Kick-off: hand-operated tilting rotary table

Toolrooms and repair shops with manual milling, drilling and boring machines keep asking us for holes and faces at compound angles. They now build up angle blocks for every job. We will offer them a tilting rotary table worked by hand, with no power, air or hydraulic supply. We plan on 30 a year.

What it must do:
- Give a face at least 450 mm across that turns without end and tilts from level to at least 120°.
- Carry 300 kg level, or 100 kg at any tilt with its centre of gravity 80 mm above the face.
- When clamped, hold against a 3 kN cut in any direction, up to 100 mm off centre and 80 mm above the face. The user also feeds round by hand against 100 N m.
- Need no more than 100 N at either handle, and stay put when the handle is let go. A 200 N pull against a stop or a forgotten clamp must break nothing.
- Read to 1 minute in rotation and 15 minutes in tilt. Face and centre bore run true within 0.03 mm.
- Let the setter spin the work freely while centring it.

What it must fit:
- Customers' M12 clamps for 14 mm T-slots, and their Morse 5 arbors.
- Machine tables with 18 mm T-slots and M16 clamps. The feet must stand within 700 x 360 mm.
- Face no more than 440 mm above the machine table when level. Mass no more than 400 kg, for the usual shop crane.

It lives in coolant and chips, and gets an oil can once a week.

Works cost should stay under 9,000 euros.

We have turning, milling up to five axes, grinding, hand scraping, broaching, straight-cut gear hobbing, welding, laser cutting, sheet metal work, heat treatment and painting. Outside we buy from iron, steel and bronze foundries, forges, plastics moulders and the bearing and fastener trade.

**Design reasoning**

**Where the tilt axis goes**

I start with the moments. A 3 kN cut 100 mm off centre turns the platter with 300 N m. For tilt, the lever depends on how far the face lies from the tilt axis, so I want that distance short.

One layout hinges the table at its front edge, like a lid. With a 450 mm face the hinge is at least 225 mm from the centre, so 100 kg of work alone needs 100 × 9.81 × 0.225 = 221 N m to start lifting. A platter and housing of some 150 kg add another 330 N m. A one-sided arm saves a support, but then a single bearing takes the whole overhung load. I choose a housing hung on two trunnions between pedestals, with the tilt axis passing through it.

The rim must swing past the machine table, which ties the height together. With a 495 mm platter whose face is 119 mm above the axis, the chamfered rim corner sweeps a 274 mm radius. The axis therefore goes 275 mm up and the level face ends at 394 mm. At a face offset of 150 mm the 440 mm limit would be used up, so everything under the face must be shallow. The price is a gap of only 1 mm between the swinging rim and the plane of the soles.

Feet pointing outwards would span 864 mm. I turn them inwards, under the platter. At 132 mm from the centre the rim's sweep still leaves room for a 29 mm foot with 5 mm to spare, so the feet stand on 604 x 316 mm. Each sole has an 18 mm keyway for a tenon, and ledges front and back for the M16 clamps.

**Carrying the platter and letting it go**

A large crossed-roller bearing would run true, but it would take a big part of the 9,000 euros. Instead the platter slides on a scraped ring face of the housing, 384 to 448 mm across. With 300 kg, the platter group of about 91 kg and a 3 kN cut, that is 6.8 kN on 36,600 mm², or 0.19 MPa on average. A taper roller bearing 30216 on the spindle, drawn up by a lock nut, pulls the platter down on this face. It centres the platter without play and holds it when it hangs past 90°.

For the drive I take a single-start worm on a 120-tooth wheel of module 3: 3° a turn, with a lead angle of 2.7°. Friction at 0.1 corresponds to about 6°, so the work cannot drive back. Seat drag is about 391 × 9.81 × 0.12 × 0.208 = 96 N m; with 100 N m of feed, 196 / 120 / 0.075 = 22 N at the handle before losses. If a quarter of the effort arrives, it is about 87 N.

To free the platter, the worm runs 5 mm off centre in a sleeve. A quarter turn of the sleeve draws it back 7 mm, which clears the teeth by about 0.8 mm. A sliding block would do the same but needs two long fitted ways; the sleeve needs one bore. A stop screw sets the backlash, a lever and pad lock the sleeve, and a ground keep ring holds its collar with 0.01 mm of end play.

One clamp shoe would push the platter off centre, so two oppose each other on a 358 mm band. At 22 kN each and a friction of 0.12 they hold 2 × 22,000 × 0.12 × 0.179 = 945 N m. The front shoe swings down beside the pedestal, where no key could enter, so its screw stands in the underside and drives the shoe through a greased 30° wedge. That passes on 1 / tan(30° + 2 × 6.8°) = 1.05 times the screw's force.

**Moving and holding the tilt**

The tilted work gives 100 × 9.81 × 0.199 = 195 N m, and I allow 70 N m for the platter itself: 265 N m. A 72-tooth wheel driven straight by a 110 mm crank would need 265 / 72 / 0.11 = 33 N before losses, or 167 N if a fifth arrives. A 180-tooth wheel of module 2.5 would be 450 mm across and would not fit a pedestal. So 22:55 spur gears go before the worm, for 180:1 and about 67 N. This worm's lead angle is 4.1°, still below the friction angle.

Under the cutter the tilt must hold 3,000 × 0.223 + 265 = 934 N m. A flat friction disc of about 205 mm mean diameter gives 369 N m from a 30 kN pull. A 15° cone multiplies that by up to 1 / sin 15°, to 1,426 N m, and is still steep enough not to stick. Friction along the cone as it is drawn in could cut this to 369 / (sin 15° + 0.12 × cos 15°) = 985 N m. A shoe on the tilt wheel's drum adds 22,000 × 0.12 × 0.085 = 224 N m on the other side, which makes 1,209 N m. An 18 kN pull could leave only 590 + 224 = 814 N m, 120 too few. The cone's nut turns on a thrust bearing, so 88 N m on a pin spanner is enough for the 30 kN.

The cone then spreads the iron round it with up to 30 / tan 15° = 112 kN, or 112 / 2π = 17.8 kN along the ring. Even if only the 13 x 14 mm of iron beside the contact carried this, it would see 98 MPa, a third of the 300 MPa that GJL-300 is named for.

A hardened 20 mm pin in the disc stops the tilt at both ends, against a levelling screw at 0° and a second pin at 135°. A 200 N pull on the crank against a stop gives 22 × 180 × 0.3 = 1,190 N m, or 14 kN between the pins and 15 kN on the screw. That is why the tilt wheel is aluminium bronze; the table's wheel, less loaded, is tin bronze.

**Making thirty a year**

Platter, housing and pedestals are grey iron GJL-300, cast from foam patterns, so the housing can be wider inside than its opening without core boxes. They are stress-relieved before finishing. Trunnions, sleeve, disc, nut and rings are turned from C45, which asks for round shapes and standard threads. The worms are 42CrMo4, nitrided, with ground journals and polished flanks. Our hobs cut only straight across, so the spur gears are hobbed and the throated worm wheels milled on five axes; tooth roots must admit a small ball cutter. The crank arm is laser-cut plate. The Morse socket is a hardened sleeve, bonded into the platter and clocked true, because a press fit would spoil its taper.

Bearings, sintered bushes, lock nuts, seals, keys, oilers, lifting eyes and the lock lever are bought to standard sizes.

Assembly runs from the middle outwards. Degree ring and worm wheel go on the platter, the platter into the housing, then bearing, nut and cover from below, and the shoes. The worm slides in with its sleeve turned out of mesh. Trunnions follow, then the left pedestal with disc and nut, and the right one with wheel, worm and gears. Handles, eyes and the index plate come last.

**Against the brief**

- Face: met, 495 mm against 450, turning without end.
- Tilt: met, 0 to 135° against 120°. Round work 160 mm tall and 300 mm across still clears the machine table at 120°; larger or overhanging work needs the feet on risers.
- Loads of 300 kg and 100 kg: met on paper. At 300 kg the seat sees 0.19 MPa, and slow iron slides bear about 1 MPa; one trunnion bush alone under table and work would see 645 × 9.81 / (80 × 28) = 2.8 MPa, and tin bronze bears over 10 MPa. 100 kg tilted puts about 600 × 265 / 1,190 = 134 MPa on one tilt wheel tooth; cast CuAl10 yields from 180 MPa.
- Clamped rotation: 945 N m against 300. Clamped tilt: 1,209 N m against 934, with 88 N m on the spanner. Both rest on assumed friction; to be tested, the tilt first. The 934 N m leave out the weight of the worm and handwheel behind the axis, which the margin has to cover: its 275 N m would carry 130 kg at the worm's 212 mm.
- Handle force: about 87 N, without the drag of the bearing's preload or of a cut that presses down, and 67 N; to be tested. At the handwheel 1.2 kN of either would use up the last 13 N, so the preload has to be worked out before release. Staying put: both lead angles are below 5°; to be tested under vibration.
- 200 N pull: missed at the tilt crank, to be tested at the handwheel. I estimate 300 MPa at the tilt wheel's tooth roots if two teeth share it and 600 MPa if one takes all at its tip, which could break it, and the wheel's key presses its bronze at about 370 MPa (43 kN on 29 x 4 mm) and the spur wheel's key its steel at about 310 MPa (6.9 kN on 11 x 2 mm), so users are told not to force the crank. A slipping hub in the crank, set at 100 N × 0.11 m = 11 N m, would halve these loads, and the worm would still hold the tilt. Its friction rings, their spring and the room for them on the pinion's end have to be worked out, and the halved loads then tested. Half is still up to 300 MPa on one tooth, and cast CuAl10 yields at 180 to 280 MPa; unless two teeth are shown to share it, the wheel needs wider teeth or a stronger bronze.
- Reading: met, 10 seconds in rotation against 1 minute, and 10 minutes in tilt against 15. Tooth spacing of the milled wheels is still to be measured.
- Running true within 0.03 mm: to be tested. Tightening one platter clamp alone could shift the platter by 0.05 mm, so the two go in turn.
- Free spinning: to be tested with light work, missed at full load. The worm lets go, but the sliding seat drags with about 22 N m under the platter alone and with 96 N m under 300 kg, about 390 N at the rim. That is the price of the cheaper seat. Question to the buyer: must 300 kg spin freely too, at the cost of a large rolling bearing?
- T-slots, Morse 5 socket, keyways and clamps: met, with 14 mm slots to DIN 650, a 44.4 mm taper mouth, 18 mm keyways and 42 mm ledges. The taper starts at the sleeve's top, 0.5 mm below the face; 10 mm down in a 50 mm mouth, it would keep out arbors that are wider right behind the taper. Feet: met, 604 x 316 mm within 700 x 360. Height: met, 394 mm against 440. Mass: met, 345 kg calculated against 400.
- Hand power only: met.
- Coolant and chips: the ring overhangs a felt wiper, a seal and an O-ring close the bottom, and there are ball oilers for the weekly can, also at the worms, gears and spindle bearing, where nipples would need a grease gun; to be tested. The table must be tilted to 90° to oil its worm and to 135° for the spindle bearing: when it is level, the oil runs away below them. The tilt worm and its spur gears stand over pockets that catch their oil.
- Cost: not costed, so the 9,000 euros aren't shown; castings, bought parts and our hours have to be added up first. The sliding seat, foam patterns and standard bearings serve it. The long milling time of the worm wheels works against it.

The open gap under the rim can trap a hand while tilting. I keep the gap for the low face, but a warning isn't enough, so safe tilting is missed. The tilt crank needs a spring-closed latch that the other hand holds open, out of the rim's reach; where it sits and how it catches the crank have to be worked out. For a helper's hands, so has a screen that clears the tilted work.

The model below has no slipping hub, latch or screen yet; I won't release it without them.

design.py (build123d, millimetres) builds the pieces and their assembly, and ends with product, the parts list, where each made piece names the folder of its shop programs. Its other words: bodies: what moves as one, the first standing still; joins: how the copies of a body hold; joints: a tree, each at 0 in the pose drawn; stops: copies that meet at the end of a range; couples: gears, screws, belts and cables; order: each copy with the way it comes from, and how far; show: about six seconds of the product at work; stands: false if it is held, hung or bolted down; mounted: what a wall, door or bench holds; carries: the load of its use; yearly: how many are made in a year; spec: the ratings, loads, sizes and flows of such a product; tolerances: datums, sizes and fits that matter, by piece. Part 1 of 3:

FILE: design.py
"""Manual tilting rotary table, 500 mm. Heights are counted from the point where both axes cross, stations from the middle outward."""
from math import acos, asin, atan, atan2, cos, degrees, dist, hypot, pi, radians, sin, sqrt, tan
from types import SimpleNamespace

from build123d import *

AXIS_H, FACE = 275, 119  # the tilt axis above the soles, the platter's face above the axis
TILT, TILT_ZERO = 135, -88  # the range of the tilt; its scale is read in front, where the dials never pass over it
RUN, SLIP, PRESS = 0.06, 0.03, 0.08  # play of running and locating fits, and interference: all on the shaft
CLOSE = 0.03  # more in the bore of a bush, which closes as it is pressed in
PITCH = {4: 0.7, 6: 1, 8: 1.25, 10: 1.5, 12: 1.75, 16: 2}
CLEAR = {6: (6.6, 11), 8: (9, 15), 10: (11, 18)}  # hole and counterbore for a cap screw
# DIN 6885 keys by shaft: width, height, length, depth in shaft and hub
KEYS = {15: (5, 5, 16, 3, 2.3), 16: (5, 5, 16, 3, 2.3), 20: (6, 6, 25, 3.5, 2.8), 48: (14, 9, 80, 5.5, 3.8), 55: (16, 10, 45, 6, 4.3)}
# ISO 104 thrust bearings, series 511, by bore: outside, height, seat's bore, corner, ball, balls
THRUSTS = {20: (35, 10, 21, 0.3, 5.556, 13), 40: (60, 13, 42, 0.6, 7.144, 19)}
LOCK_NUTS = {20: (32, 10, 1), 40: (58, 14, 1.5), 50: (70, 14, 1.5), 80: (105, 24, 2)}  # by thread: outside, width, pitch
TICK, TICKS = 0.4, {1: 4, 5: 6, 10: 8}  # flank of a vee tick; length of every, every fifth and every tenth one
LINE_W, LINES = 0.2, {1: 2.5, 5: 3.5, 10: 4.5}  # width and lengths of the engraved lines on the drums


def worm_drive(module, teeth, d, length, shift=0):
    """A single-start, right-handed worm of pitch diameter d and its wheel; normal module, 20 degrees."""
    helix = asin(module / (d + 2 * shift * module))
    radius = module * teeth / 2 / cos(helix)
    return SimpleNamespace(module=module, teeth=teeth, d=d, length=length, shift=shift, helix=helix, radius=radius, lead=pi * module / cos(helix),
                           distance=radius + shift * module + d / 2, worm_tip=d + 2 * module, wheel_tip=2 * (radius + (1.5 + shift) * module),
                           throat=d / 2 - module)


# Platter
PLATTER_D, RIM, SEAT = 495, 91, 75
SLOT_W, HEAD_W, HEAD_H, SLOT_DEEP = 14, 24, 9, 23  # T-slot 14, DIN 650
SLOT_ENDS = {0: 64, 45: 149}  # first angle and inner end of the four long and the four short slots
CIRCLES, CIRCLE_DEEP = range(45, 240, 10), 0.6
RING_D, RING_TOP_D, RING_BORE, RING_FOOT, RING_EDGE = 516, 496, 450, 76, 80
BEVEL = degrees(atan(2 * (RIM - RING_EDGE) / (RING_D - RING_TOP_D)))
BAND_D, REGISTER_D, SPINDLE_D, HOLD_D, TAIL_D = 358, 286, 120, 80, 60
CUP_D, CUP_W, CONE_W, ROLLER_T = 140, 22, 26, 28.25  # taper roller bearing 30216, ISO 355: it centres the platter and holds it on its seat
THRUST_Z, BOTTOM, COVER_T = 8, -84, 10
SLEEVE_D, SLEEVE_L = 64, 145
SLEEVE_TOP = FACE - 0.5  # under the face, so that work never rests on it
BOND = 0.02  # play for the retaining compound, in which the sleeve is clocked true to the journal: a press fit would spoil its taper
MORSE_D, MORSE_TAPER = 44.4, 0.0526  # Morse 5 socket, DIN 228

# Rotation drive
DRIVE, WHEEL_W, BACKLASH = worm_drive(3, 120, 58, 60, shift=1), 22, 0.12  # three degrees a turn
WORM_Y, WORM_Z = DRIVE.distance, 21
WHEEL_TOP = WORM_Z + WHEEL_W / 2
ECC_D, ECC_END, THROW, SWING = 76, 70, 5, 90
ECC_Y, ECC_Z = WORM_Y + THROW * sin(radians(SWING / 2)), WORM_Z - THROW * cos(radians(SWING / 2))
STOP_X, STOP_FLOOR, STOP_W = 170, 19, 14
COLLAR_D, COLLAR_T, FLOAT, KEEP_D, KEEP_T = 92, 6, 0.01, 124, 11  # the sleeve's thrust collar, its end play and its keep ring
SHAFT_D, BUSH_D, BUSH_L, DIAL_BORE, HUB_BORE = 40, 50, 30, 25, 20
NOSE_X, VERNIER_X, DIAL_X, WHEEL_X, HANDLE_X = 284, 316, 346, 383, 398.5
ECC_RING_D, DIAL_D, HANDWHEEL_D, HANDLE_R = 162, 168, 188, 75
BANDS = 300, 330, 364  # where the plain half of each ring meets its knurled half
SLEEVE_FLATS = (STOP_X, STOP_FLOOR), (BANDS[0] + 6, ECC_D / 2 - 1.5)  # station and floor of the stop slot and the set screw's flat
HUB_X, HUB_END = 360, 391.5
HEX_AF, NUT_L, GRIP_D, GRIP_L, PIN_D, PIN_M, PIN_HEAD, PIN_THREAD = 18, 22, 18, 88, 14, 12, 9, 36

# Housing
BOWL_D, BOWL_EDGE, WALL, OPENING_D = 512, -24, 22, 384
HUB_D, HUB_TOP, ROOM_D, COVER_D = 176, 20, 142, 180
SLOPE = degrees(atan2(BOWL_EDGE - BOTTOM - 14, (BOWL_D - COVER_D) / 2 - 3))  # of the bowl's underside
FELT_OD, FELT_ID, FELT_T, FELT_DEEP = 502, 488, 5, 3.7
OIL_WAY = 412, 420, SEAT - 1.5, SEAT  # the groove round the platter's seat: diameters, floor, top
BOSS_TOP, BOSS_R, BOSS_BACK, BOSS_END, NOSE_D = 72, 60, 282, 110, 156
CLAMP_Z, SHOE_D, SHOE_L, CLAMP_L = 42, 14, 42, 30
CLAMP_ANGLES = {"front": 226, "rear": 46}  # opposite, so that their forces cancel
# A greased wedge drives the front shoe from below, where the pedestal never hides its screw; at this angle both shoes press alike
WEDGE_R, WEDGE_L, WEDGE_ANGLE, RAMP_L, WEDGE_MOUTH = 221, 50, 30, 39, -37
WEDGE_FLAT, WEDGE_FLAT_L = 5, 20  # from its axis; it slides on the plug's tip, which backs it and keeps it from turning
SHOE_PLUG_L = 25
LOCK_X, LOCK_R, PAD_D, PAD_L, STUD_L = 232, 73, 10.2, 12, 30
INDEX_ANGLE, INDEX_W, INDEX_OUT, INDEX_SCREW_R, INDEX_PITCH, INDEX_SLOT = 122, 50, 284, 274, 35, (8, 4.5)
INDEX_IN, INDEX_LINE = RING_D / 2 + 0.3, 8
TAG_W, TAG_L, TAG_T, TAG_PITCH = 9, 32, 0.8, 26
OILER_D, OILER_L, PLUG_D, PLUG_L = 8, 9, 16, 10

# Pedestals and tilt drive
HEAD_D, INNER_X, OUTER_X, SWEEP_R = 232, 262, 346, 279
FOOT_IN, FOOT_OUT, FOOT_L, FOOT_H = 132, 302, 316, 30
KEYWAY_W, KEYWAY_DEEP = 18, 6  # takes the tenon for the machine's T-slot 18
FLANGE_X, FLANGE_D, COLLAR_X, JOURNAL_D, BEARING_D, WALL_X = 238, 130, 259, 80, 92, 290
CHAMBER_D, CHAMBER_X = {-1: 200, 1: 192}, {-1: 298, 1: WALL_X}  # bore and floor, left and right
DISC_X, DISC_GAP, DISC_BORE, DISC_HUB_X, LEFT_END = 383, 0.5, 48, 294, 416
CONE_X, CONE_ANGLE = 331, 15  # small end and half angle of the cone that clamps the tilt
SCALE_BORE, WAVE_D, WAVE_X, WAVE_H = 210, 62, WALL_X + 2, 2.8  # seat of the tilt scale's ring; room of the wave washer that frees the cone
CLAMP_NUT_D, CLAMP_NUT_STEP, CLAMP_NUT_END, CLAMP_M, CLAMP_PITCH = 98, 399, 431, 40, 1.5
STOP_R, STOP_D, STOP_L, PIN_DEEP = 85, 20, 60, 26  # each pin ends 1 short of the face opposite, and so can't work out
LEVEL_X, LEVEL_L, LEVEL_DROP, LEVEL_RISE = 305, 90, 78, 8  # the level screw passes this far under the axis, rising by this angle
STOP_ANGLE = 180 - LEVEL_RISE + degrees(acos(LEVEL_DROP / STOP_R))
TILT_DRIVE, TILT_WORM_X = worm_drive(2.5, 72, 35, 50), 318
DRUM_D, DRUM_X, TILT_BORE, TILT_NUT_D, TILT_NUT_X, END_X = 170, WALL_X + 0.3, 55, 50, 341, 360
TILT_SHAFT_D, TILT_BUSH_D, TILT_BUSH_L, TUNNEL_D, PILOT_Y = 20, 25, 20, 42, -33
CAP_IN, CAP_Y, CAP_OUT, CAP_D, TILT_LOCK_Y = 99, 120, 132, 76, 158
MODULE, PINION_TEETH, SPUR_TEETH, SPUR_BORE, SPUR_Y, SPUR_W = 1.5, 22, 55, 16, 156, 20  # spur gears before the tilt worm: two degrees a turn of the crank
SPUR_DISTANCE = MODULE * (PINION_TEETH + SPUR_TEETH) / 2
CASE_D, CASE_BORE, CASE_RISE, CASE_FOOT, CASE_END = 148, 122, 16.5, 139, 205  # their case, this far above the worm
TIP_D, TIP_BUSH_D, TIP_BUSH_L = 15, 21, 15  # the pinion's inner journal and its bush
CRANK_Y, CRANK_T, CRANK_R, CRANK_BORE = CASE_END + 25, 20, 110, 15  # with room for fingers behind the arm

HANDWHEEL_POSE = 22
TABLE_POSE = -21 - (90 + HANDWHEEL_POSE) / DRIVE.teeth

LOW, HIGH = (Align.CENTER, Align.CENTER, Align.MIN), (Align.CENTER, Align.CENTER, Align.MAX)
FLIP, TO_RIGHT, TO_LEFT, TO_BACK, TO_FRONT = Rot(180, 0, 0), Rot(0, 90, 0), Rot(0, -90, 0), Rot(-90, 0, 0), Rot(90, 0, 0)
OUTWARD = {-1: TO_LEFT, 1: TO_RIGHT}


def circle(d, count, z, start=0, way=Location()):
    return [Rot(0, 0, start + 360 * k / count) * Pos(d / 2, 0, z) * way for k in range(count)]


def sunk(places, depth):
    return [place * Pos(0, 0, -depth) for place in places]


def tapped(size, length, **more):
    pitch = more.get("pitch", PITCH[size])
    return dict(d=round(size - pitch + 0.01, 1), depth=length + 3 * pitch, tap=size, tap_depth=length) | more


def counterbored(size, sink, depth):
    return dict(d=CLEAR[size][0], depth=depth, counterbore=[CLEAR[size][1], sink])


def cone(station):
    """A point of the tilt clamp's cone."""
    return CHAMBER_D[-1] + 2 * (station - CONE_X) * tan(radians(CONE_ANGLE)), station


def marks(count, step, start=0, lengths=LINES):
    """A scale: the angles of its ticks, by their length."""
    return {length: [start + k * step for k in range(count) if every == max(n for n in lengths if k % n == 0)] for every, length in lengths.items()}


DEGREES, DIAL_MARKS = marks(360, 1, 0, TICKS), marks(180, 2)  # the dial reads one minute a line
DIAL_VERNIER = marks(7, 11 / 3, 75, {1: LINES[10]})  # ten seconds a line
TILT_MARKS, TILT_VERNIER = marks(TILT + 12, 1, TILT_ZERO), marks(7, 11 / 6, TILT_ZERO, {1: LINES[10]})  # degrees and ten minutes

# Places of holes and of what goes into them; z points out of the hole.
RING_SCREWS = circle(468, 8, RING_FOOT, 22.5, FLIP)
WHEEL_SCREWS = circle(322, 6, WHEEL_TOP - WHEEL_W, 0, FLIP)
COVER_SCREWS = circle(161, 4, BOTTOM - COVER_T, 45, FLIP)
TRUNNION_SCREWS, TRUNNION_DOWEL = circle(105, 6, COLLAR_X, 30), circle(105, 1, COLLAR_X)
KEEP_SCREWS = circle(108, 4, NOSE_X + KEEP_T, 45)
VERNIER_SCREWS = circle(120, 3, DIAL_X - 0.5)
END_SCREWS = circle(212, 3, END_X, 40)
CAP_BACK, CASE_ROOF = CAP_OUT + THRUSTS[TILT_SHAFT_D][1], CASE_END - TILT_BUSH_L
CAP_SCREWS = circle(60, 4, CAP_BACK, 45)
CASE, PINION_AXIS = Pos(CASE_RISE, 0), Pos(SPUR_DISTANCE, 0)  # from the tilt worm's axis
CASE_SCREWS, CASE_DOWEL = circle(133, 3, CASE_END, 60), circle(133, 1, CASE_FOOT)
SCALE_SETS = circle(HEAD_D, 6, DISC_X - 12, 150, TO_RIGHT)[:2]  # underneath
CLAMPS = [Rot(0, 0, a) * Pos(BOWL_D / 2, 0, CLAMP_Z) * TO_RIGHT for a in CLAMP_ANGLES.values()]
WEDGE = Rot(0, 0, CLAMP_ANGLES["front"]) * Pos(WEDGE_R, 0)
SHOE_RAMP = Pos(0, 0, RAMP_L) * Rot(0, WEDGE_ANGLE, 0)
WEDGE_RAMP = Pos(BAND_D / 2 + RAMP_L - WEDGE_R, 0, CLAMP_Z) * Rot(0, WEDGE_ANGLE - 90, 0)
ECC_AXIS = Pos(0, ECC_Y, ECC_Z) * TO_LEFT
ECC_STOP = Pos(-STOP_X, ECC_Y, BOSS_TOP - 2 * BOSS_R - 3) * FLIP
ECC_LOCK = Pos(-LOCK_X, ECC_Y, ECC_Z) * Rot(-117, 0, 0) * Pos(0, 0, LOCK_R)
RING_SET = Pos(-ECC_RING_D / 2, 0, SLEEVE_FLATS[1][0]) * TO_LEFT
INDEX = Rot(0, 0, INDEX_ANGLE) * Pos(0, 0, SEAT)
INDEX_SCREWS = [Pos(INDEX_SCREW_R, side * INDEX_PITCH / 2) for side in (-1, 1)]
TAG = Pos(-246, 208, BOSS_TOP)
TAG_PINS = [Pos(0, side * TAG_PITCH / 2) for side in (-1, 1)]
OILER = Pos(-LOCK_X, 141, BOSS_TOP)  # feeds the eccentric, by a way drilled on through the lock's hole
SEAT_OILER = Rot(0, 0, CLAMP_ANGLES["front"]) * Pos(BOWL_D / 2, 0, SEAT - 11) * TO_RIGHT
OIL_RISER = Rot(0, 0, CLAMP_ANGLES["front"]) * Pos(sum(OIL_WAY[:2]) / 4, 0, SEAT)
# Oil for the table's worm, tilted to 90 degrees, the spindle's bearing, tilted to 135, the tilt worm and the spur gears
WORM_OILER, SPINDLE_OILER = Pos(0, BOSS_BACK, BOSS_TOP - BOSS_R) * TO_BACK, Pos(55, 0, BOTTOM - COVER_T) * FLIP
TILT_OILER, CASE_OILER = Pos(88, 0, END_X), Pos(0, CASE_D / 2, SPUR_Y + SPUR_W / 2) * TO_BACK
DRAIN = Rot(0, 0, 270) * Pos(BOWL_D / 2, 0, BOWL_EDGE) * Rot(0, -SLOPE, 0) * Pos(-32, 0) * FLIP  # the bowl empties here when it is tilted
PLUG = Pos(-76, BOSS_BACK - BOSS_R, BOSS_TOP - BOSS_R) * Rot(-35, 0, 0) * Pos(0, 0, BOSS_R - 1)
EYE_AT = {-1: (283, -153), 1: (262, -186)}  # in front, and behind, where they clear the gear case
EYES = {side: [Pos(side * x, way * (HEAD_D / 2 - 2), z) * Rot(-90 * way, 0, 90) for way, (x, z) in EYE_AT.items()] for side in (-1, 1)}
BUSH_OILER_X, OILER_RISE = 275, Rot(20, 0, 0)  # at the back, and sloping down to the journal
BUSH_OILERS = {side: OILER_RISE * Pos(side * BUSH_OILER_X, HEAD_D / 2, 0) * TO_BACK for side in (-1, 1)}
TENONS = {side: Pos(side * (FOOT_IN + 20), 0, KEYWAY_DEEP - AXIS_H) * FLIP for side in (-1, 1)}
LEVEL = Rot(LEVEL_RISE, 0, 0) * Pos(-LEVEL_X, 0, -LEVEL_DROP) * TO_FRONT
LEVEL_MOUTH = LEVEL * Pos(0, 0, HEAD_D / 2 / cos(radians(LEVEL_RISE)) + LEVEL_DROP * tan(radians(LEVEL_RISE)))
DISC_PIN = Rot(0, 0, STOP_ANGLE) * Pos(STOP_R, 0, CONE_X + 2) * FLIP
END_PIN = TO_LEFT * Rot(0, 0, STOP_ANGLE - TILT - 2 * degrees(asin(STOP_D / 2 / STOP_R))) * Pos(STOP_R, 0, CHAMBER_X[-1])
SPANNER_HOLES = circle(CLAMP_NUT_D, 2, (DISC_X + CLAMP_NUT_STEP) / 2, -8, TO_RIGHT)
TILT_WORM_AXIS = Pos(TILT_WORM_X, 0, -TILT_DRIVE.distance) * TO_BACK * Rot(0, 0, -90)
TILT_LOCK = Pos(DRUM_X + 7.5, TILT_LOCK_Y, 0) * TO_BACK
HANDLE = Pos(0, -HANDLE_R, HANDLE_X)
KEY_AT = {CRANK_BORE: CRANK_Y + CRANK_T / 2, SPUR_BORE: SPUR_Y + SPUR_W / 2, HUB_BORE: HUB_X + 14, DISC_BORE: 338, TILT_BORE: 315.5}

# Holes of each piece: places and size.
SINKS = {"ring": 7, "wheel": 11, "trunnion": 11, "vernier": 11.5, "cap": CAP_BACK - CAP_OUT, "case": 16}  # depth of the screws' heads
SHOE_HOLE, OILER_HOLE = dict(d=SHOE_D, tap=16), dict(d=4, depth=36, counterbore=[OILER_D, OILER_L])
PLATTER_HOLES = [(sunk(RING_SCREWS, RIM - RING_FOOT), tapped(6, 13)), (sunk(WHEEL_SCREWS, WHEEL_W), tapped(10, 22))]
RING_HOLES = [(RING_SCREWS, counterbored(6, SINKS["ring"], RIM - RING_FOOT))]
WHEEL_HOLES = [(WHEEL_SCREWS, counterbored(10, SINKS["wheel"], WHEEL_W))]
HOUSING_HOLES = [*[([OUTWARD[side] * place for place in sunk(TRUNNION_SCREWS, COLLAR_X - FLANGE_X)], tapped(10, 23)) for side in (-1, 1)],
                 ([way * place for way in OUTWARD.values() for place in sunk(TRUNNION_DOWEL, COLLAR_X - FLANGE_X)], dict(d=10, depth=21, ream=True)),
                 (sunk(COVER_SCREWS, COVER_T) + [ECC_AXIS * place for place in sunk(KEEP_SCREWS, KEEP_T)], tapped(6, 13)),
                 (CLAMPS, SHOE_HOLE | dict(depth=68, tap_depth=38)),
                 ([WEDGE * Pos(0, 0, WEDGE_MOUTH) * FLIP], SHOE_HOLE | dict(depth=WEDGE_L + 3 - WEDGE_MOUTH, tap_depth=6 - WEDGE_MOUTH, counterbore=[20, 7])),
                 ([ECC_STOP], dict(d=10.2, depth=40, tap=12, tap_depth=39)),
                 ([ECC_LOCK], dict(d=PAD_D, depth=40, tap=12, tap_depth=27)),
                 ([INDEX * place for place in INDEX_SCREWS], tapped(4, 8)),
                 ([TAG * place for place in TAG_PINS], dict(d=2, depth=7)),
                 ([OILER], dict(d=4, depth=16)), ([OIL_RISER], dict(d=4, depth=12)), ([SEAT_OILER], dict(d=4, depth=52)),
                 ([OILER, SEAT_OILER], dict(d=OILER_D, depth=OILER_L, ream=True)), (sunk([ECC_LOCK], LOCK_R + ECC_D / 2 - 1), dict(d=6, depth=55)),
                 ([WORM_OILER], OILER_HOLE),
                 ([PLUG, DRAIN], tapped(PLUG_D, PLUG_L + 3, pitch=1.5, depth=26, counterbore=[PLUG_D + 2, 1]))]
PEDESTAL_HOLES = {side: [(sunk(EYES[side], -2), tapped(16, 32, counterbore=[38, 2])), ([TENONS[side]], tapped(6, 10))] for side in (-1, 1)}
JIG_HOLES = {side: [([place], dict(d=OILER_D, depth=74, ream=True))] for side, place in BUSH_OILERS.items()}
JIG_HOLES[-1] += [([LEVEL_MOUTH], dict(d=10.2, depth=82, tap=12, tap_depth=78, counterbore=[13, 36]))]
PEDESTAL_HOLES[-1] += [([END_PIN], dict(d=STOP_D, depth=PIN_DEEP, ream=True))]
PEDESTAL_HOLES[1] += [([TO_RIGHT * place for place in sunk(END_SCREWS, END_X - OUTER_X)], tapped(8, 14)), ([TILT_LOCK], SHOE_HOLE | dict(depth=68, tap_depth=34)),
                      ([TILT_WORM_AXIS * place for place in sunk(CAP_SCREWS, CAP_BACK - CAP_Y)], tapped(6, 15))]
TUNNEL, CAP_SEAT_L = TILT_WORM_AXIS * Pos(0, 0, CAP_Y), 32  # the mouth of the tilt worm's bore, and the length that fits the cap
PEDESTAL_HOLES[1] += [([TUNNEL], dict(d=TUNNEL_D - 0.5, depth=CAP_Y - PILOT_Y)), ([TUNNEL], dict(d=TILT_BUSH_D, depth=CAP_Y - PILOT_Y + TILT_BUSH_L + 1, ream=True))]
COVER_HOLES = [(COVER_SCREWS, dict(d=CLEAR[6][0], depth=COVER_T, countersink=13.44)), ([SPINDLE_OILER], OILER_HOLE)]
KEEP_HOLES = [(KEEP_SCREWS, dict(d=CLEAR[6][0], depth=KEEP_T, countersink=13.44))]
VERNIER_HOLES = [(VERNIER_SCREWS, counterbored(6, SINKS["vernier"], DIAL_X - 0.5 - VERNIER_X))]
ECC_RING_HOLES = [([Pos(THROW, 0) * Rot(0, 0, SWING / 2) * place for place in sunk(VERNIER_SCREWS, DIAL_X - 0.5 - VERNIER_X)], tapped(6, 15, depth=22)),
                  ([RING_SET], dict(d=6.8, depth=52, tap=8, tap_depth=48, counterbore=[9, 26]))]
HANDWHEEL_HOLES = [([HANDLE], tapped(PIN_M, HANDLE_X - WHEEL_X))]
TRUNNION_HOLES = [(TRUNNION_SCREWS, counterbored(10, SINKS["trunnion"], COLLAR_X - FLANGE_X)), (TRUNNION_DOWEL, dict(d=10, depth=COLLAR_X - FLANGE_X, ream=True))]
SCALE_HOLES = [(SCALE_SETS, tapped(6, (HEAD_D - SCALE_BORE) / 2 + 1))]
BUSH_HOLES = [([Pos(0, BEARING_D / 2, BUSH_OILER_X) * TO_BACK], dict(d=6, depth=8))]
DISC_HOLES = [([DISC_PIN], dict(d=STOP_D, depth=PIN_DEEP, ream=True))]
CLAMP_NUT_HOLES = [(SPANNER_HOLES, dict(d=6, depth=10))]
CAP_HOLES = [(CAP_SCREWS, counterbored(6, SINKS["cap"], CAP_BACK - CAP_Y)),
             ([CASE * place for place in sunk(CASE_SCREWS, CASE_END - CASE_FOOT)], tapped(6, 13, depth=CASE_FOOT - CAP_Y)),
             ([CASE * place for place in CASE_DOWEL], dict(d=6, depth=9, ream=True)),
             ([PINION_AXIS * Pos(0, 0, CAP_BACK)], dict(d=TIP_BUSH_D, depth=TIP_BUSH_L + 2, ream=True))]
CASE_SEATS = [([place * FLIP for place in CASE_DOWEL], dict(d=6, depth=9, ream=True)),
              ([Pos(SPUR_DISTANCE - CASE_RISE, 0, CASE_ROOF) * FLIP], dict(d=TILT_BUSH_D, depth=TILT_BUSH_L + 2, ream=True))]
CASE_HOLES = [(CASE_SCREWS, counterbored(6, SINKS["case"], CASE_END - CASE_FOOT)), ([CASE_OILER], OILER_HOLE)]
END_HOLES = [(END_SCREWS, dict(d=CLEAR[8][0], depth=END_X - OUTER_X)), ([TILT_OILER], OILER_HOLE)]
CRANK_HOLES = [([Pos(0, 0, CRANK_T)], dict(d=CRANK_BORE, depth=CRANK_T, ream=True)), ([Pos(-CRANK_R, 0, CRANK_T)], tapped(PIN_M, CRANK_T))]
WORM_END = [([Pos(0, 0, HUB_END - 1)], tapped(8, 21))]
TILT_WORM_END, PINION_END = ([([Pos(0, 0, end - 0.5)], tapped(6, 14))] for end in (SPUR_Y + SPUR_W, CRANK_Y + CRANK_T))

# Half sections of the turned pieces: (diameter, station) and, third, the chamfer at that corner.
SLEEVE_FOOT, TAIL_END = FACE - SLEEVE_L, BOTTOM - COVER_T
HOLD_END, HOLD_RELIEF, SHOULDER = -47, (-21, -17), THRUST_Z + 3
PLATTER = [(42, TAIL_END, 1), (TAIL_D, TAIL_END, 2), (TAIL_D, HOLD_END), (HOLD_D, HOLD_END, 1.5), (HOLD_D, HOLD_RELIEF[0]), *[(HOLD_D - 3, z) for z in HOLD_RELIEF],
           (HOLD_D, HOLD_RELIEF[1], 0.5), (HOLD_D, SHOULDER), (SPINDLE_D, SHOULDER, 1), (SPINDLE_D, SEAT, 8), (250, SEAT, 8), (260, WHEEL_TOP - 10),
           (REGISTER_D + PRESS, WHEEL_TOP - 10, 1), (REGISTER_D + PRESS, WHEEL_TOP),
           (BAND_D, WHEEL_TOP, 1), (BAND_D, SEAT), (RING_BORE - SLIP, SEAT, 1), (RING_BORE - SLIP, RIM), (PLATTER_D, RIM), (PLATTER_D, FACE, 1.5),
           (SLEEVE_D, FACE, 0.5), (SLEEVE_D, SLEEVE_FOOT), (42, SLEEVE_FOOT)]
DEGREE_RING = [(RING_BORE, RING_FOOT, 0.5), (RING_D, RING_FOOT, 0.5), (RING_D, RING_EDGE), (RING_TOP_D, RIM), (RING_BORE, RIM, 1)]
CENTRE_SLEEVE = [(MORSE_D - MORSE_TAPER * (SLEEVE_TOP - SLEEVE_FOOT), SLEEVE_FOOT), (SLEEVE_D - BOND, SLEEVE_FOOT, 1.5), (SLEEVE_D - BOND, SLEEVE_TOP, 0.5),
                 (MORSE_D, SLEEVE_TOP)]
SEAL_D, SEAL_Z, SPIGOT_TOP = 80, BOTTOM - 0.5, BOTTOM + 8
BOTTOM_COVER = [(TAIL_D + 2, TAIL_END, 0.5), (COVER_D, TAIL_END, 1), (COVER_D, BOTTOM, 0.5), (ROOM_D - RUN, BOTTOM), (ROOM_D - RUN, SPIGOT_TOP, 0.5),
                (SEAL_D, SPIGOT_TOP, 0.5), (SEAL_D, SEAL_Z), (TAIL_D + 2, SEAL_Z)]
O_GROOVE = ROOM_D - 4.8, BOTTOM + 2, BOTTOM + 6  # diameter, from, to
# The hub's bore: lead-in for the O-ring, room for the nut's socket spanner, the cup's seat, and a narrow gap round the spindle
HUB = [(ROOM_D + 1.4, BOTTOM), (ROOM_D, BOTTOM + 1.5), (ROOM_D, THRUST_Z - CUP_W - 3), (CUP_D, THRUST_Z - CUP_W - 1), (CUP_D, THRUST_Z), (SPINDLE_D + 2, THRUST_Z),
       (SPINDLE_D + 2, HUB_TOP + 1)]
SHOE = [(0, 0), (SHOE_D - 0.2, 0, 0.5), (SHOE_D - 0.2, SHOE_L, 0.5), (0, SHOE_L)]
CLAMP_WEDGE = [(0, 0), (SHOE_D - 0.2, 0, 0.5), (SHOE_D - 0.2, WEDGE_L, 0.5), (0, WEDGE_L)]
LOCK_PAD = [(0, 0), (PAD_D - 0.2, 0, 0.5), (PAD_D - 0.2, PAD_L, 0.5), (0, PAD_L)]
COLLAR_END, KEEP_END = NOSE_X + COLLAR_T, NOSE_X + KEEP_T
ECCENTRIC = [(0, ECC_END), (ECC_D - RUN, ECC_END, 1), (ECC_D - RUN, NOSE_X), (COLLAR_D, NOSE_X, 0.5), (COLLAR_D, COLLAR_END, 0.5), (ECC_D - RUN, COLLAR_END),
             (ECC_D - RUN, VERNIER_X, 1), (0, VERNIER_X)]
ECC_BORE = [(BUSH_D + 0.6, ECC_END), (BUSH_D, ECC_END + 0.3), (BUSH_D, ECC_END + BUSH_L + 1), (SHAFT_D + 2, ECC_END + BUSH_L + 1),
            (SHAFT_D + 2, VERNIER_X - BUSH_L - 1), (BUSH_D, VERNIER_X - BUSH_L - 1), (BUSH_D, VERNIER_X - 0.3), (BUSH_D + 0.6, VERNIER_X)]
KEEP_RING = [(COLLAR_D + 1, NOSE_X), (KEEP_D, NOSE_X, 0.5), (KEEP_D, KEEP_END, 0.5), (ECC_D + 2, KEEP_END, 0.5), (ECC_D + 2, COLLAR_END + FLOAT),
             (COLLAR_D + 1, COLLAR_END + FLOAT)]
RING_X = NOSE_X + 0.5
ECC_RING = [(140, RING_X, 0.5), (ECC_RING_D, RING_X, 0.5), (ECC_RING_D, BANDS[0], 0.5), (ECC_RING_D - 2, BANDS[0]), (ECC_RING_D - 2, VERNIER_X, 0.5),
            (ECC_D, VERNIER_X, 0.5), (ECC_D, KEEP_END + 1, 0.5), (140, KEEP_END + 1)]
VERNIER_RING = [(90, VERNIER_X, 0.5), (DIAL_D + 2, VERNIER_X, 0.5), (DIAL_D + 2, BANDS[1], 0.5), (DIAL_D, BANDS[1]), (DIAL_D, DIAL_X - 0.5), (90, DIAL_X - 0.5, 0.5)]
DIAL = [(DIAL_BORE, DIAL_X, 0.3), (DIAL_D, DIAL_X), (DIAL_D, BANDS[2]), (DIAL_D + 2, BANDS[2], 0.5), (DIAL_D + 2, WHEEL_X - 2, 0.5), (52, WHEEL_X - 2, 0.5),
        (52, HUB_X), (DIAL_BORE, HUB_X, 0.3)]
HANDWHEEL = [(HUB_BORE, HUB_X, 0.5), (48, HUB_X, 1), (48, WHEEL_X), (HANDWHEEL_D, WHEEL_X, 1.5), (HANDWHEEL_D, HANDLE_X, 1.5), (56, HANDLE_X, 0.5), (56, HUB_END),
             (HUB_BORE, HUB_END, 0.5)]
WORM_TIP, WORM_L, WORM_COLLAR = DRIVE.worm_tip, DRIVE.length, ECC_END - THRUSTS[SHAFT_D][1]
JOURNAL = ECC_END - 3, VERNIER_X + THRUSTS[SHAFT_D][1] - 2  # where the shaft is ground f7 for its bushes
WORM_SHAFT = [(0, -WORM_L / 2), (WORM_TIP, -WORM_L / 2, 2), (WORM_TIP, WORM_L / 2, 2), (50, WORM_L / 2), (50, WORM_COLLAR, 0.5), (SHAFT_D, WORM_COLLAR),
              (SHAFT_D, DIAL_X, 1), (DIAL_BORE - RUN, DIAL_X), (DIAL_BORE - RUN, HUB_X - 1, 0.3), (HUB_BORE - SLIP, HUB_X - 1), (HUB_BORE - SLIP, HUB_END - 1, 0.5),
              (0, HUB_END - 1)]
PIN_TOP = NUT_L + GRIP_L + 0.5
HANDLE_PIN = [(0, NUT_L - PIN_THREAD), (PIN_M, NUT_L - PIN_THREAD, 1), (PIN_M, NUT_L), (PIN_D - 0.2, NUT_L), (PIN_D - 0.2, PIN_TOP), (HEX_AF + 3, PIN_TOP, 1.5),
              (HEX_AF + 3, PIN_TOP + PIN_HEAD, 1.5), (0, PIN_TOP + PIN_HEAD)]
PIN_RELIEF = 9.6, NUT_L - 3, NUT_L
HANDLE_NUT = [(PIN_M, 0), (HEX_AF + 3, 0, 1.5), (HEX_AF + 3, NUT_L, 1.5), (PIN_M, NUT_L)]
GRIP = [(PIN_D, 0), (GRIP_D, 0, 0.5), (GRIP_D, GRIP_L, 0.5), (PIN_D, GRIP_L)]
FLANGE = [(0, FLANGE_X), (FLANGE_D - SLIP, FLANGE_X, 1), (FLANGE_D - SLIP, COLLAR_X, 0.5), (JOURNAL_D - RUN, COLLAR_X)]
TRUNNIONS = {-1: [*FLANGE, (JOURNAL_D - RUN, WAVE_X, 1), (DISC_BORE - SLIP, WAVE_X), (DISC_BORE - SLIP, DISC_X - 2, 0.5), (CLAMP_M, DISC_X - 2),
                  (CLAMP_M, LEFT_END, 1.5), (0, LEFT_END)],
             1: [*FLANGE, (JOURNAL_D - RUN, DRUM_X, 1), (TILT_BORE - SLIP, DRUM_X), (TILT_BORE - SLIP, TILT_NUT_X - 0.5, 0.5), (TILT_NUT_D, TILT_NUT_X - 0.5),
                 (TILT_NUT_D, TILT_NUT_X + 16, 1.5), (0, TILT_NUT_X + 16)]}
TRUNNION_RELIEF = TILT_NUT_D - 2.4, TILT_NUT_X - 0.5, TILT_NUT_X + 2.5
TRUNNION_BUSH = [(JOURNAL_D + CLOSE, COLLAR_X, 1), (120, COLLAR_X, 0.5), (120, INNER_X), (BEARING_D + PRESS, INNER_X), (BEARING_D + PRESS, WALL_X, 1),
                 (JOURNAL_D + CLOSE, WALL_X, 0.5)]
SCALE_X = OUTER_X + DISC_GAP
CONE_END = CONE_X + (SCALE_BORE - RUN - CHAMBER_D[-1]) / 2 / tan(radians(CONE_ANGLE))
TILT_DISC = [(DISC_BORE, WAVE_X + WAVE_H, 0.5), (WAVE_D, WAVE_X + WAVE_H), (WAVE_D, DISC_HUB_X), (84, DISC_HUB_X, 1), (84, CONE_X + 2), cone(CONE_X + 2),
             (SCALE_BORE - RUN, CONE_END), (SCALE_BORE - RUN, DISC_X, 0.5), (DISC_BORE, DISC_X, 0.5)]
SCALE_RING = [(SCALE_BORE, SCALE_X, 0.5), (HEAD_D, SCALE_X), (HEAD_D, DISC_X, 1), (SCALE_BORE, DISC_X, 0.5)]
CLAMP_NUT_X = DISC_X + THRUSTS[CLAMP_M][1]
RACE_SEAT = CLAMP_M - RUN, DISC_X - 2, CLAMP_NUT_X - 3  # the clamp's bearing slides here
WASHER_SEAT = THRUSTS[CLAMP_M][0] - 0.02  # its housing washer is pressed into the nut
CLAMP_NUT = [(61, DISC_X + 0.5, 0.5), (CLAMP_NUT_D, DISC_X + 0.5, 0.5), (CLAMP_NUT_D, CLAMP_NUT_STEP, 1), (72, CLAMP_NUT_STEP), (72, CLAMP_NUT_STEP + 10),
             (56, CLAMP_NUT_END, 1), (0, CLAMP_NUT_END),
             (0, CLAMP_NUT_END - 6), (CLAMP_M, CLAMP_NUT_END - 6), (CLAMP_M, CLAMP_NUT_X), (WASHER_SEAT, CLAMP_NUT_X), (WASHER_SEAT, CLAMP_NUT_X - 5), (61, CLAMP_NUT_X - 6)]
TEETH_FROM, TEETH_TO = TILT_WORM_X - WHEEL_W / 2, TILT_WORM_X + WHEEL_W / 2
TILT_WHEEL_HUB = [(TILT_BORE, DRUM_X, 0.5), (DRUM_D, DRUM_X, 0.5), (DRUM_D, TEETH_TO), (84, TEETH_TO), (84, TILT_NUT_X, 1), (TILT_BORE, TILT_NUT_X, 0.5)]
TILT_TIP, TILT_WORM_L, TILT_COLLAR = TILT_DRIVE.worm_tip, TILT_DRIVE.length, CAP_IN - THRUSTS[TILT_SHAFT_D][1]
PILOT_D, TILT_JOURNAL = TILT_SHAFT_D - SLIP, (CAP_IN - 3, CAP_BACK - 1.5)
TILT_WORM = [(0, PILOT_Y - TILT_BUSH_L), (PILOT_D, PILOT_Y - TILT_BUSH_L, 1), (PILOT_D, PILOT_Y + 3), (28, PILOT_Y + 3, 0.5), (28, -TILT_WORM_L / 2),
             (TILT_TIP, -TILT_WORM_L / 2, 2), (TILT_TIP, TILT_WORM_L / 2, 2), (28, TILT_WORM_L / 2), (28, TILT_COLLAR, 0.3), (TILT_SHAFT_D, TILT_COLLAR),
             (TILT_SHAFT_D, SPUR_Y, 0.7), (SPUR_BORE - SLIP, SPUR_Y), (SPUR_BORE - SLIP, SPUR_Y + SPUR_W - 0.5, 0.5), (0, SPUR_Y + SPUR_W - 0.5)]
CAP_ROOM = THRUSTS[TILT_SHAFT_D][0] + 1  # the housing washer centres itself on the balls
WORM_CAP = [(TILT_BUSH_D, CAP_IN, 0.3), (TUNNEL_D - SLIP, CAP_IN, 1), (TUNNEL_D - SLIP, CAP_Y), (CAP_D, CAP_Y), (CAP_D, CAP_BACK), (CAP_ROOM, CAP_BACK, 0.5),
            (CAP_ROOM, CAP_OUT), (TILT_BUSH_D, CAP_OUT, 0.3)]
CAP_PLATE = [(0, CAP_Y), (CASE_D, CAP_Y), (CASE_D, CASE_FOOT, 0.5), (CASE_BORE - SLIP, CASE_FOOT), (CASE_BORE - SLIP, CAP_BACK, 0.5), (0, CAP_BACK)]
GEAR_CASE = [(0, CASE_ROOF), (CASE_BORE, CASE_ROOF), (CASE_BORE, CASE_FOOT, 0.5), (CASE_D, CASE_FOOT, 0.5), (CASE_D, CASE_END, 1), (0, CASE_END)]
PINION_TEETH_Y = SPUR_Y - 1, SPUR_Y + SPUR_W + 1
PINION = [(0, CAP_BACK - TIP_BUSH_L), (TIP_D - SLIP, CAP_BACK - TIP_BUSH_L, 1), (TIP_D - SLIP, CAP_BACK + 0.3), (24, CAP_BACK + 0.3, 0.5), (24, CASE_ROOF - 0.3, 0.3),
          (PILOT_D, CASE_ROOF - 0.3), (PILOT_D, CRANK_Y, 0.5), (CRANK_BORE - SLIP, CRANK_Y), (CRANK_BORE - SLIP, CRANK_Y + CRANK_T - 0.5, 0.5),
          (0, CRANK_Y + CRANK_T - 0.5)]
END_COVER = [(80, OUTER_X - 3, 1), (CHAMBER_D[1] - RUN, OUTER_X - 3, 0.5), (CHAMBER_D[1] - RUN, OUTER_X), (HEAD_D - 2, OUTER_X, 1), (HEAD_D - 2, END_X, 1),
             (120, END_X), (108, END_X + 6), (0, END_X + 6), (0, END_X - 1), (80, END_X - 1)]


def corners(outline):
    """A half section as (radius, station) points, with its chamfers."""
    plain, points = [(p[0] / 2, p[1]) for p in outline], []
    for k, (p, (_, _, *size)) in enumerate(zip(plain, outline)):
        sides = plain[k - 1], plain[(k + 1) % len(plain)]
        points += [tuple(a + (b - a) * size[0] / dist(p, q) for a, b in zip(p, q)) for q in sides] if size else [p]
    return points


def section(outline):
    with BuildSketch(Plane.XZ) as half:
        Polygon(*corners(outline), align=None)
    return half.sketch


def channel(inner, outer, start, end):
    return section([(inner, start), (outer, start), (outer, end), (inner, end)])


def groove(d, start, end):
    return channel(d, d + 20, start, end)


def turned(outline):
    with BuildPart() as piece:
        revolve(section(outline), Axis.Z)
    return piece.part


def hole(d, depth, tap=0, tap_depth=0, counterbore=(), countersink=0, **_):
    with BuildPart() as drilled:
        with Locations((0, 0, 1)):
            for size, deep in [(d, depth), *[(tap, tap_depth)] * bool(tap), *[counterbore] * bool(counterbore)]:
                Cylinder(size / 2, deep + 1, align=HIGH)
        if countersink:
            Cone(0, countersink / 2, countersink / 2, align=HIGH)
    return drilled.part


def holes(table):
    return [place * shape for places, size in table for shape in [hole(**size)] for place in places]


def key_place(shaft):
    return Pos(shaft / 2 - KEYS[shaft][3], 0, KEY_AT[shaft]) * TO_RIGHT


def key_seat(shaft):
    width, height, length = KEYS[shaft][:3]
    with BuildPart() as seat:
        with BuildSketch(key_place(shaft)):
            SlotOverall(length, width)
        extrude(amount=height)
    return seat.part


def keyway(shaft):
    with BuildPart() as way:
        Box(shaft / 2 + KEYS[shaft][4], KEYS[shaft][0], 1000, align=(Align.MIN, Align.CENTER, Align.CENTER))
    return way.part


def ticks(d, station, way, scale):
    """Lines along a drum, from its end face."""
    with BuildPart() as lines:
        for length, angles in scale.items():
            with BuildSketch(Plane.XY.offset(station)):
                with Locations(*[Rot(0, 0, a) * Pos(d / 2, 0) for a in angles]):
                    Circle(LINE_W / 2)
            extrude(amount=way * length)
    return lines.part


def worm_wheel(drive, middle):
    """A throated wheel. Each plane across its axis cuts the worm in a rack, and the gap in that plane is what this rack rolls out."""
    slope, rise = tan(radians(20)), drive.lead / 2 / pi

    def flank(reach, height, side):
        r = hypot(reach, height)
        along = side * (drive.lead / 4 + BACKLASH / 2 - (r - drive.d / 2) * slope) + rise * atan2(height, reach)
        contact = (reach + drive.radius - drive.distance) / (side * slope * reach / r + rise * height / r ** 2)
        return Vector(drive.distance - reach, contact).rotate(Axis.Z, degrees((along - contact) / drive.radius))

    with BuildPart() as gap:
        for height in [k * (WHEEL_W + 1) / 4 for k in range(-2, 3)]:
            root = sqrt((drive.worm_tip / 2 + drive.module / 4) ** 2 - height ** 2)
            tip = max(sqrt(drive.throat ** 2 - height ** 2), drive.distance - drive.wheel_tip / 2) - 0.3
            with BuildSketch(Plane.XY.offset(middle + height)):
                with BuildLine():
                    left, right = [Spline(*[flank(root + (tip - root) * k / 4, height, side) for k in range(5)]) for side in (-1, 1)]
                    Line(left @ 0, right @ 0)
                    Line(left @ 1, right @ 1)
                make_face()
        loft()
    with BuildPart() as wheel:
        with BuildSketch(Plane.XZ):
            with Locations((0, middle)):
                Rectangle(drive.wheel_tip / 2, WHEEL_W, align=(Align.MIN, Align.CENTER))
            with Locations((drive.distance, middle)):
                Circle(drive.throat, mode=Mode.SUBTRACT)
        revolve(axis=Axis.Z)
        with PolarLocations(0, drive.teeth, 180 / drive.teeth):
            add(gap.part, mode=Mode.SUBTRACT)
    return wheel.part


def spur_gear(teeth, start, end, phase=0):
    """Involute teeth, 20 degrees."""
    pressure, radius = radians(20), MODULE * teeth / 2

    def flank(r, k, side):
        angle = acos(min(radius * cos(pressure) / r, 1))
        turn = 2 * pi * (k + phase) / teeth + side * ((pi * MODULE / 2 - BACKLASH) / 2 / radius + tan(pressure) - pressure - tan(angle) + angle)
        return r * cos(turn), r * sin(turn)

    radii = [radius + MODULE * height for height in (-1.25, -0.6, 0, 0.5, 1)]
    with BuildPart() as gear:
        with BuildSketch(Plane.XY.offset(start)):
            with BuildLine():
                for k in range(teeth):
                    for side in (-1, 1):
                        Spline(*[flank(r, k, side) for r in radii])
                    Line(flank(radii[-1], k, -1), flank(radii[-1], k, 1))
                    Line(flank(radii[0], k, 1), flank(radii[0], k + 1, -1))
            make_face()
        extrude(amount=end - start)
    return gear.part


def worm_groove(drive):
    """The turns of the worm's groove."""
    root, out = -1.25 * drive.module, 1.2 * drive.module
    with BuildPart() as turn:
        with BuildLine() as path:
            Helix(drive.lead, drive.lead, drive.d / 2)
        with BuildSketch(Plane.XZ):
            Polygon(*[(drive.d / 2 + r, side * (drive.lead / 4 + r * tan(radians(20)))) for r, side in ((root, -1), (out, -1), (out, 1), (root, 1))], align=None)
        sweep(path=path.line, is_frenet=True)
    count = int(drive.length / 2 / drive.lead + 1.3)
    return [Pos(0, 0, k * drive.lead) * turn.part for k in range(-count, count)]


def vee_tick(length):
    """An engraved line along -x that runs out at its end."""
    with BuildPart() as tick:
        Box(2 * length, TICK, TICK, rotation=(45, 0, 0))
        loft([tick.faces().sort_by(Axis.X)[0], Vertex(-length - 1.4, 0, 0)])
    return tick.part


def make_platter():
    with BuildPart() as platter:
        revolve(section(PLATTER), Axis.Z)
        with BuildSketch(Plane.XZ):  # centring circles
            with Locations(*[(r, FACE) for r in CIRCLES]):
                RegularPolygon(CIRCLE_DEEP, 4)
        revolve(axis=Axis.Z, mode=Mode.SUBTRACT)
        for angle, end in SLOT_ENDS.items():
            with BuildSketch(Plane.XY.offset(FACE - SLOT_DEEP)):
                with PolarLocations(end + PLATTER_D / 2, 4, angle):
                    SlotCenterToCenter(PLATTER_D, SLOT_W)
            extrude(amount=SLOT_DEEP, mode=Mode.SUBTRACT)
            with BuildSketch(Plane.XY.offset(FACE - SLOT_DEEP)):
                with PolarLocations(end + PLATTER_D / 2, 4, angle):
                    SlotCenterToCenter(PLATTER_D, HEAD_W)
            extrude(amount=HEAD_H, mode=Mode.SUBTRACT)
        add(holes(PLATTER_HOLES), mode=Mode.SUBTRACT)
    return platter.part


def make_degree_ring():
    with BuildPart() as ring:
        revolve(section(DEGREE_RING), Axis.Z)
        add(holes(RING_HOLES), mode=Mode.SUBTRACT)
        for length, angles in DEGREES.items():
            with Locations(*[Rot(0, 0, a) * Pos(RING_D / 2, 0, RING_EDGE) * Rot(0, BEVEL, 0) for a in angles]):
                add(vee_tick(length), mode=Mode.SUBTRACT)
    return ring.part


def make_worm_wheel():
    with BuildPart() as wheel:
        add(worm_wheel(DRIVE, WORM_Z))
        Cylinder(REGISTER_D / 2, 2 * FACE, mode=Mode.SUBTRACT)
        add(holes(WHEEL_HOLES), mode=Mode.SUBTRACT)
    return wheel.part


def make_centre_sleeve():
    return turned(CENTRE_SLEEVE)


def make_wiper():
    return turned([(FELT_ID, 0), (FELT_OD, 0), (FELT_OD, FELT_T), (FELT_ID, FELT_T)])


def housing_casting(stock=0):
    """The housing before it is drilled, with this much stock on its faces and bores."""
    rim, top = BOWL_D / 2, SEAT + stock
    with BuildPart() as housing:
        with BuildSketch(Plane.XZ) as bowl:
            Polygon((0, BOTTOM - stock), (COVER_D / 2 + 3, BOTTOM - stock), (COVER_D / 2 + 3, BOTTOM + 14), (rim, BOWL_EDGE), (rim, top), (0, top), align=None)
            fillet(bowl.vertices().group_by(Axis.X)[-1].sort_by(Axis.Y)[0], 16)
        revolve(axis=Axis.Z)
        with BuildPart() as boss:  # worm boss, and its web to the bowl
            with BuildSketch(Plane.YZ.offset(-rim + 1)):
                with Locations((BOSS_BACK - 2 * BOSS_R, BOSS_TOP - BOSS_R)):
                    SlotOverall(4 * BOSS_R, 2 * BOSS_R)
            extrude(amount=rim - 1 + BOSS_END)
            fillet(boss.faces().sort_by(Axis.X)[-1].edges(), 40)
            fillet(boss.faces().sort_by(Axis.X)[0].edges(), 3)
        with Locations(ECC_AXIS):
            add(turned([(0, rim - 6), (96, rim - 6), (NOSE_D, NOSE_X - 14, 2), (NOSE_D, NOSE_X + stock), (0, NOSE_X + stock)]))
        with BuildSketch(Plane(INDEX).offset(stock)):
            with Locations((INDEX_OUT - 19, 0)):
                RectangleRounded(50, INDEX_W + 18, 4)
        extrude(amount=-32 - stock)
        with Locations(ECC_LOCK * Pos(0, 0, stock), ECC_STOP * Pos(0, 0, stock)):
            Cylinder(14, 20 + stock, align=HIGH)
        with BuildSketch(Plane.XZ) as room:
            Polygon((HUB_D / 2, BOTTOM + 36), (rim - WALL, BOWL_EDGE + 17), (rim - WALL, SEAT - 30), (OPENING_D / 2, SEAT - WALL), (OPENING_D / 2, top), (0, top),
                    (0, HUB_TOP), (HUB_D / 2, HUB_TOP), align=None)
            fillet([v for v in room.vertices() if v.Y < 0 or v.X > OPENING_D / 2], 8)
        revolve(axis=Axis.Z, mode=Mode.SUBTRACT)
        with BuildPart() as inside:
            with BuildSketch(*[Plane.XZ.rotated((0, 0, 60 * k)) for k in range(6)]):  # ribs
                Polygon((HUB_D / 2 - 8, BOTTOM + 28), (rim - WALL + 6, BOWL_EDGE + 9), (rim - WALL + 6, 4), (HUB_D / 2 - 8, 4), align=None)
            extrude(amount=8, both=True)
            with Locations(*sunk(CLAMPS, 12)):
                Cylinder(20, 60, align=HIGH)
            with Locations(WEDGE * Pos(0, 0, CLAMP_Z)):
                Cylinder(18, CLAMP_Z - BOWL_EDGE - 4, align=HIGH)
            with Locations(ECC_AXIS * Pos(0, 0, 90)):
                Cylinder(ECC_D / 2 + 14, 120, align=LOW)
            with Locations(*[OUTWARD[side] * Pos(0, 0, rim - 2) for side in (-1, 1)]):
                Cylinder(FLANGE_D / 2 + 14, 54, align=HIGH)
            with Locations((0, 0, WORM_Z - WHEEL_W / 2 - 5)):
                Cylinder(OPENING_D / 2, FACE, align=LOW, mode=Mode.SUBTRACT)
            split(bisect_by=Plane.XY.offset(top), keep=Keep.BOTTOM)
        with BuildSketch(Plane.YZ.offset(8 - LOCK_X)):  # room in the web
            with Locations((124, BOSS_TOP - BOSS_R + 3)):
                RectangleRounded(72, 70, 10)
        extrude(amount=100, mode=Mode.SUBTRACT)
        with Locations(ECC_AXIS * Pos(0, 0, -55)):  # room for the worm
            Cylinder(ECC_D / 2 + 4, 145, align=LOW, mode=Mode.SUBTRACT)
        with Locations(ECC_AXIS):
            Cylinder(ECC_D / 2 - stock, NOSE_X + stock, align=LOW, mode=Mode.SUBTRACT)
        with Locations(*[OUTWARD[side] * Pos(0, 0, FLANGE_X + stock) for side in (-1, 1)]):
            Cylinder(FLANGE_D / 2 - stock, 30, align=LOW, mode=Mode.SUBTRACT)
        with Locations((0, 0, HUB_TOP)):
            Cylinder(SPINDLE_D / 2 + 1 - stock, HUB_TOP - BOTTOM, align=HIGH, mode=Mode.SUBTRACT)
        with Locations((0, 0, THRUST_Z - stock)):
            Cylinder(CUP_D / 2 - stock, THRUST_Z - BOTTOM, align=HIGH, mode=Mode.SUBTRACT)
    return housing.part

def make_housing():
    with BuildPart() as housing:
        add(housing_casting())
        revolve(channel(FELT_ID, FELT_OD, SEAT - FELT_DEEP, SEAT), Axis.Z, mode=Mode.SUBTRACT)
        revolve(channel(*OIL_WAY), Axis.Z, mode=Mode.SUBTRACT)
        revolve(section([(0, BOTTOM), *HUB, (0, HUB_TOP + 1)]), Axis.Z, mode=Mode.SUBTRACT)
        add(holes(HOUSING_HOLES), mode=Mode.SUBTRACT)
    return housing.part


def pedestal_casting(side, stock=0):
    """A pedestal before it is drilled, with this much stock on its faces and bores."""
    radius, sole, ledge = HEAD_D / 2, -AXIS_H - stock, FOOT_H - AXIS_H
    with BuildPart() as pedestal:
        with BuildSketch(Plane.XZ):
            with BuildLine():
                Polyline((INNER_X, sole), (INNER_X, HEAD_D), (OUTER_X, HEAD_D), (OUTER_X, -85))
                TangentArc((OUTER_X, -85), (FOOT_OUT, ledge), tangent=(0, -1))
                Polyline((FOOT_OUT, ledge), (FOOT_OUT, sole), (INNER_X, sole))
            make_face()
            with BuildSketch(mode=Mode.PRIVATE) as haunch:  # follows the sweep of the platter's rim
                Polygon((FOOT_IN, sole), (INNER_X, sole), (INNER_X, 0), (FOOT_IN, 0), align=None)
                Circle(SWEEP_R, mode=Mode.SUBTRACT)
            add(haunch.sketch)
        extrude(amount=radius, both=True)
        with BuildSketch(Plane.YZ):
            Circle(radius)
            Rectangle(HEAD_D, AXIS_H + stock, align=(Align.CENTER, Align.MAX))
        extrude(amount=OUTER_X, mode=Mode.INTERSECT)
        inner = [(edge, edge.center()) for edge in pedestal.edges() if FOOT_IN < edge.center().X < INNER_X + 1]
        fillet([edge for edge, at in inner if at.Z > ledge and (abs(at.Y) > radius - 1 or at.Z > 0)], 6)
        with BuildPart() as foot:
            with BuildSketch(Plane.XY.offset(sole)):
                with Locations(((FOOT_IN + FOOT_OUT) / 2, 0)):
                    RectangleRounded(FOOT_OUT - FOOT_IN, FOOT_L, 10)
            extrude(amount=FOOT_H - 1 + stock)
            fillet(foot.faces().sort_by(Axis.Z)[-1].edges(), 3)
        with BuildSketch(Plane.XZ) as core:
            Polygon((FOOT_IN + 45, sole), (FOOT_OUT - 20, sole), (FOOT_OUT - 20, ledge), (OUTER_X - 28, -148), (INNER_X - 3, -148), (FOOT_IN + 45, ledge),
                    align=None)
            fillet(core.vertices().group_by(Axis.Y)[-1], 10)
        extrude(amount=radius - 38, both=True, mode=Mode.SUBTRACT)
        if side > 0:  # bosses for the worm's cap and the tilt lock
            with Locations(TILT_WORM_AXIS * Pos(0, 0, CAP_Y + stock)):
                Cylinder(CAP_D / 2, 24 + stock, align=HIGH)
            with Locations(TILT_LOCK * Pos(0, 0, stock)):
                Cylinder(17, 51 + stock, align=HIGH)
        with Locations(TO_RIGHT):  # pads round the bore
            add(turned([(0, INNER_X - stock), (FLANGE_D, INNER_X - stock), (FLANGE_D, OUTER_X - 6), (HEAD_D - 1, OUTER_X - 6), (HEAD_D - 1, OUTER_X + stock),
                        (0, OUTER_X + stock)]))
        if side < 0 and stock:  # a pad for the vernier
            with Locations((OUTER_X - 6, -radius, 0)):
                Box(6 + stock, stock, 26, align=(Align.MIN, Align.CENTER, Align.MIN))
        with Locations(TO_RIGHT * Pos(0, 0, OUTER_X + stock)):
            Cylinder(CHAMBER_D[side] / 2 - stock, OUTER_X - CHAMBER_X[side], align=HIGH, mode=Mode.SUBTRACT)
            Cylinder(BEARING_D / 2 - stock, OUTER_X - INNER_X + 2 * stock, align=HIGH, mode=Mode.SUBTRACT)
        if side < 0:
            mirror(about=Plane.YZ, mode=Mode.REPLACE)
    return pedestal.part
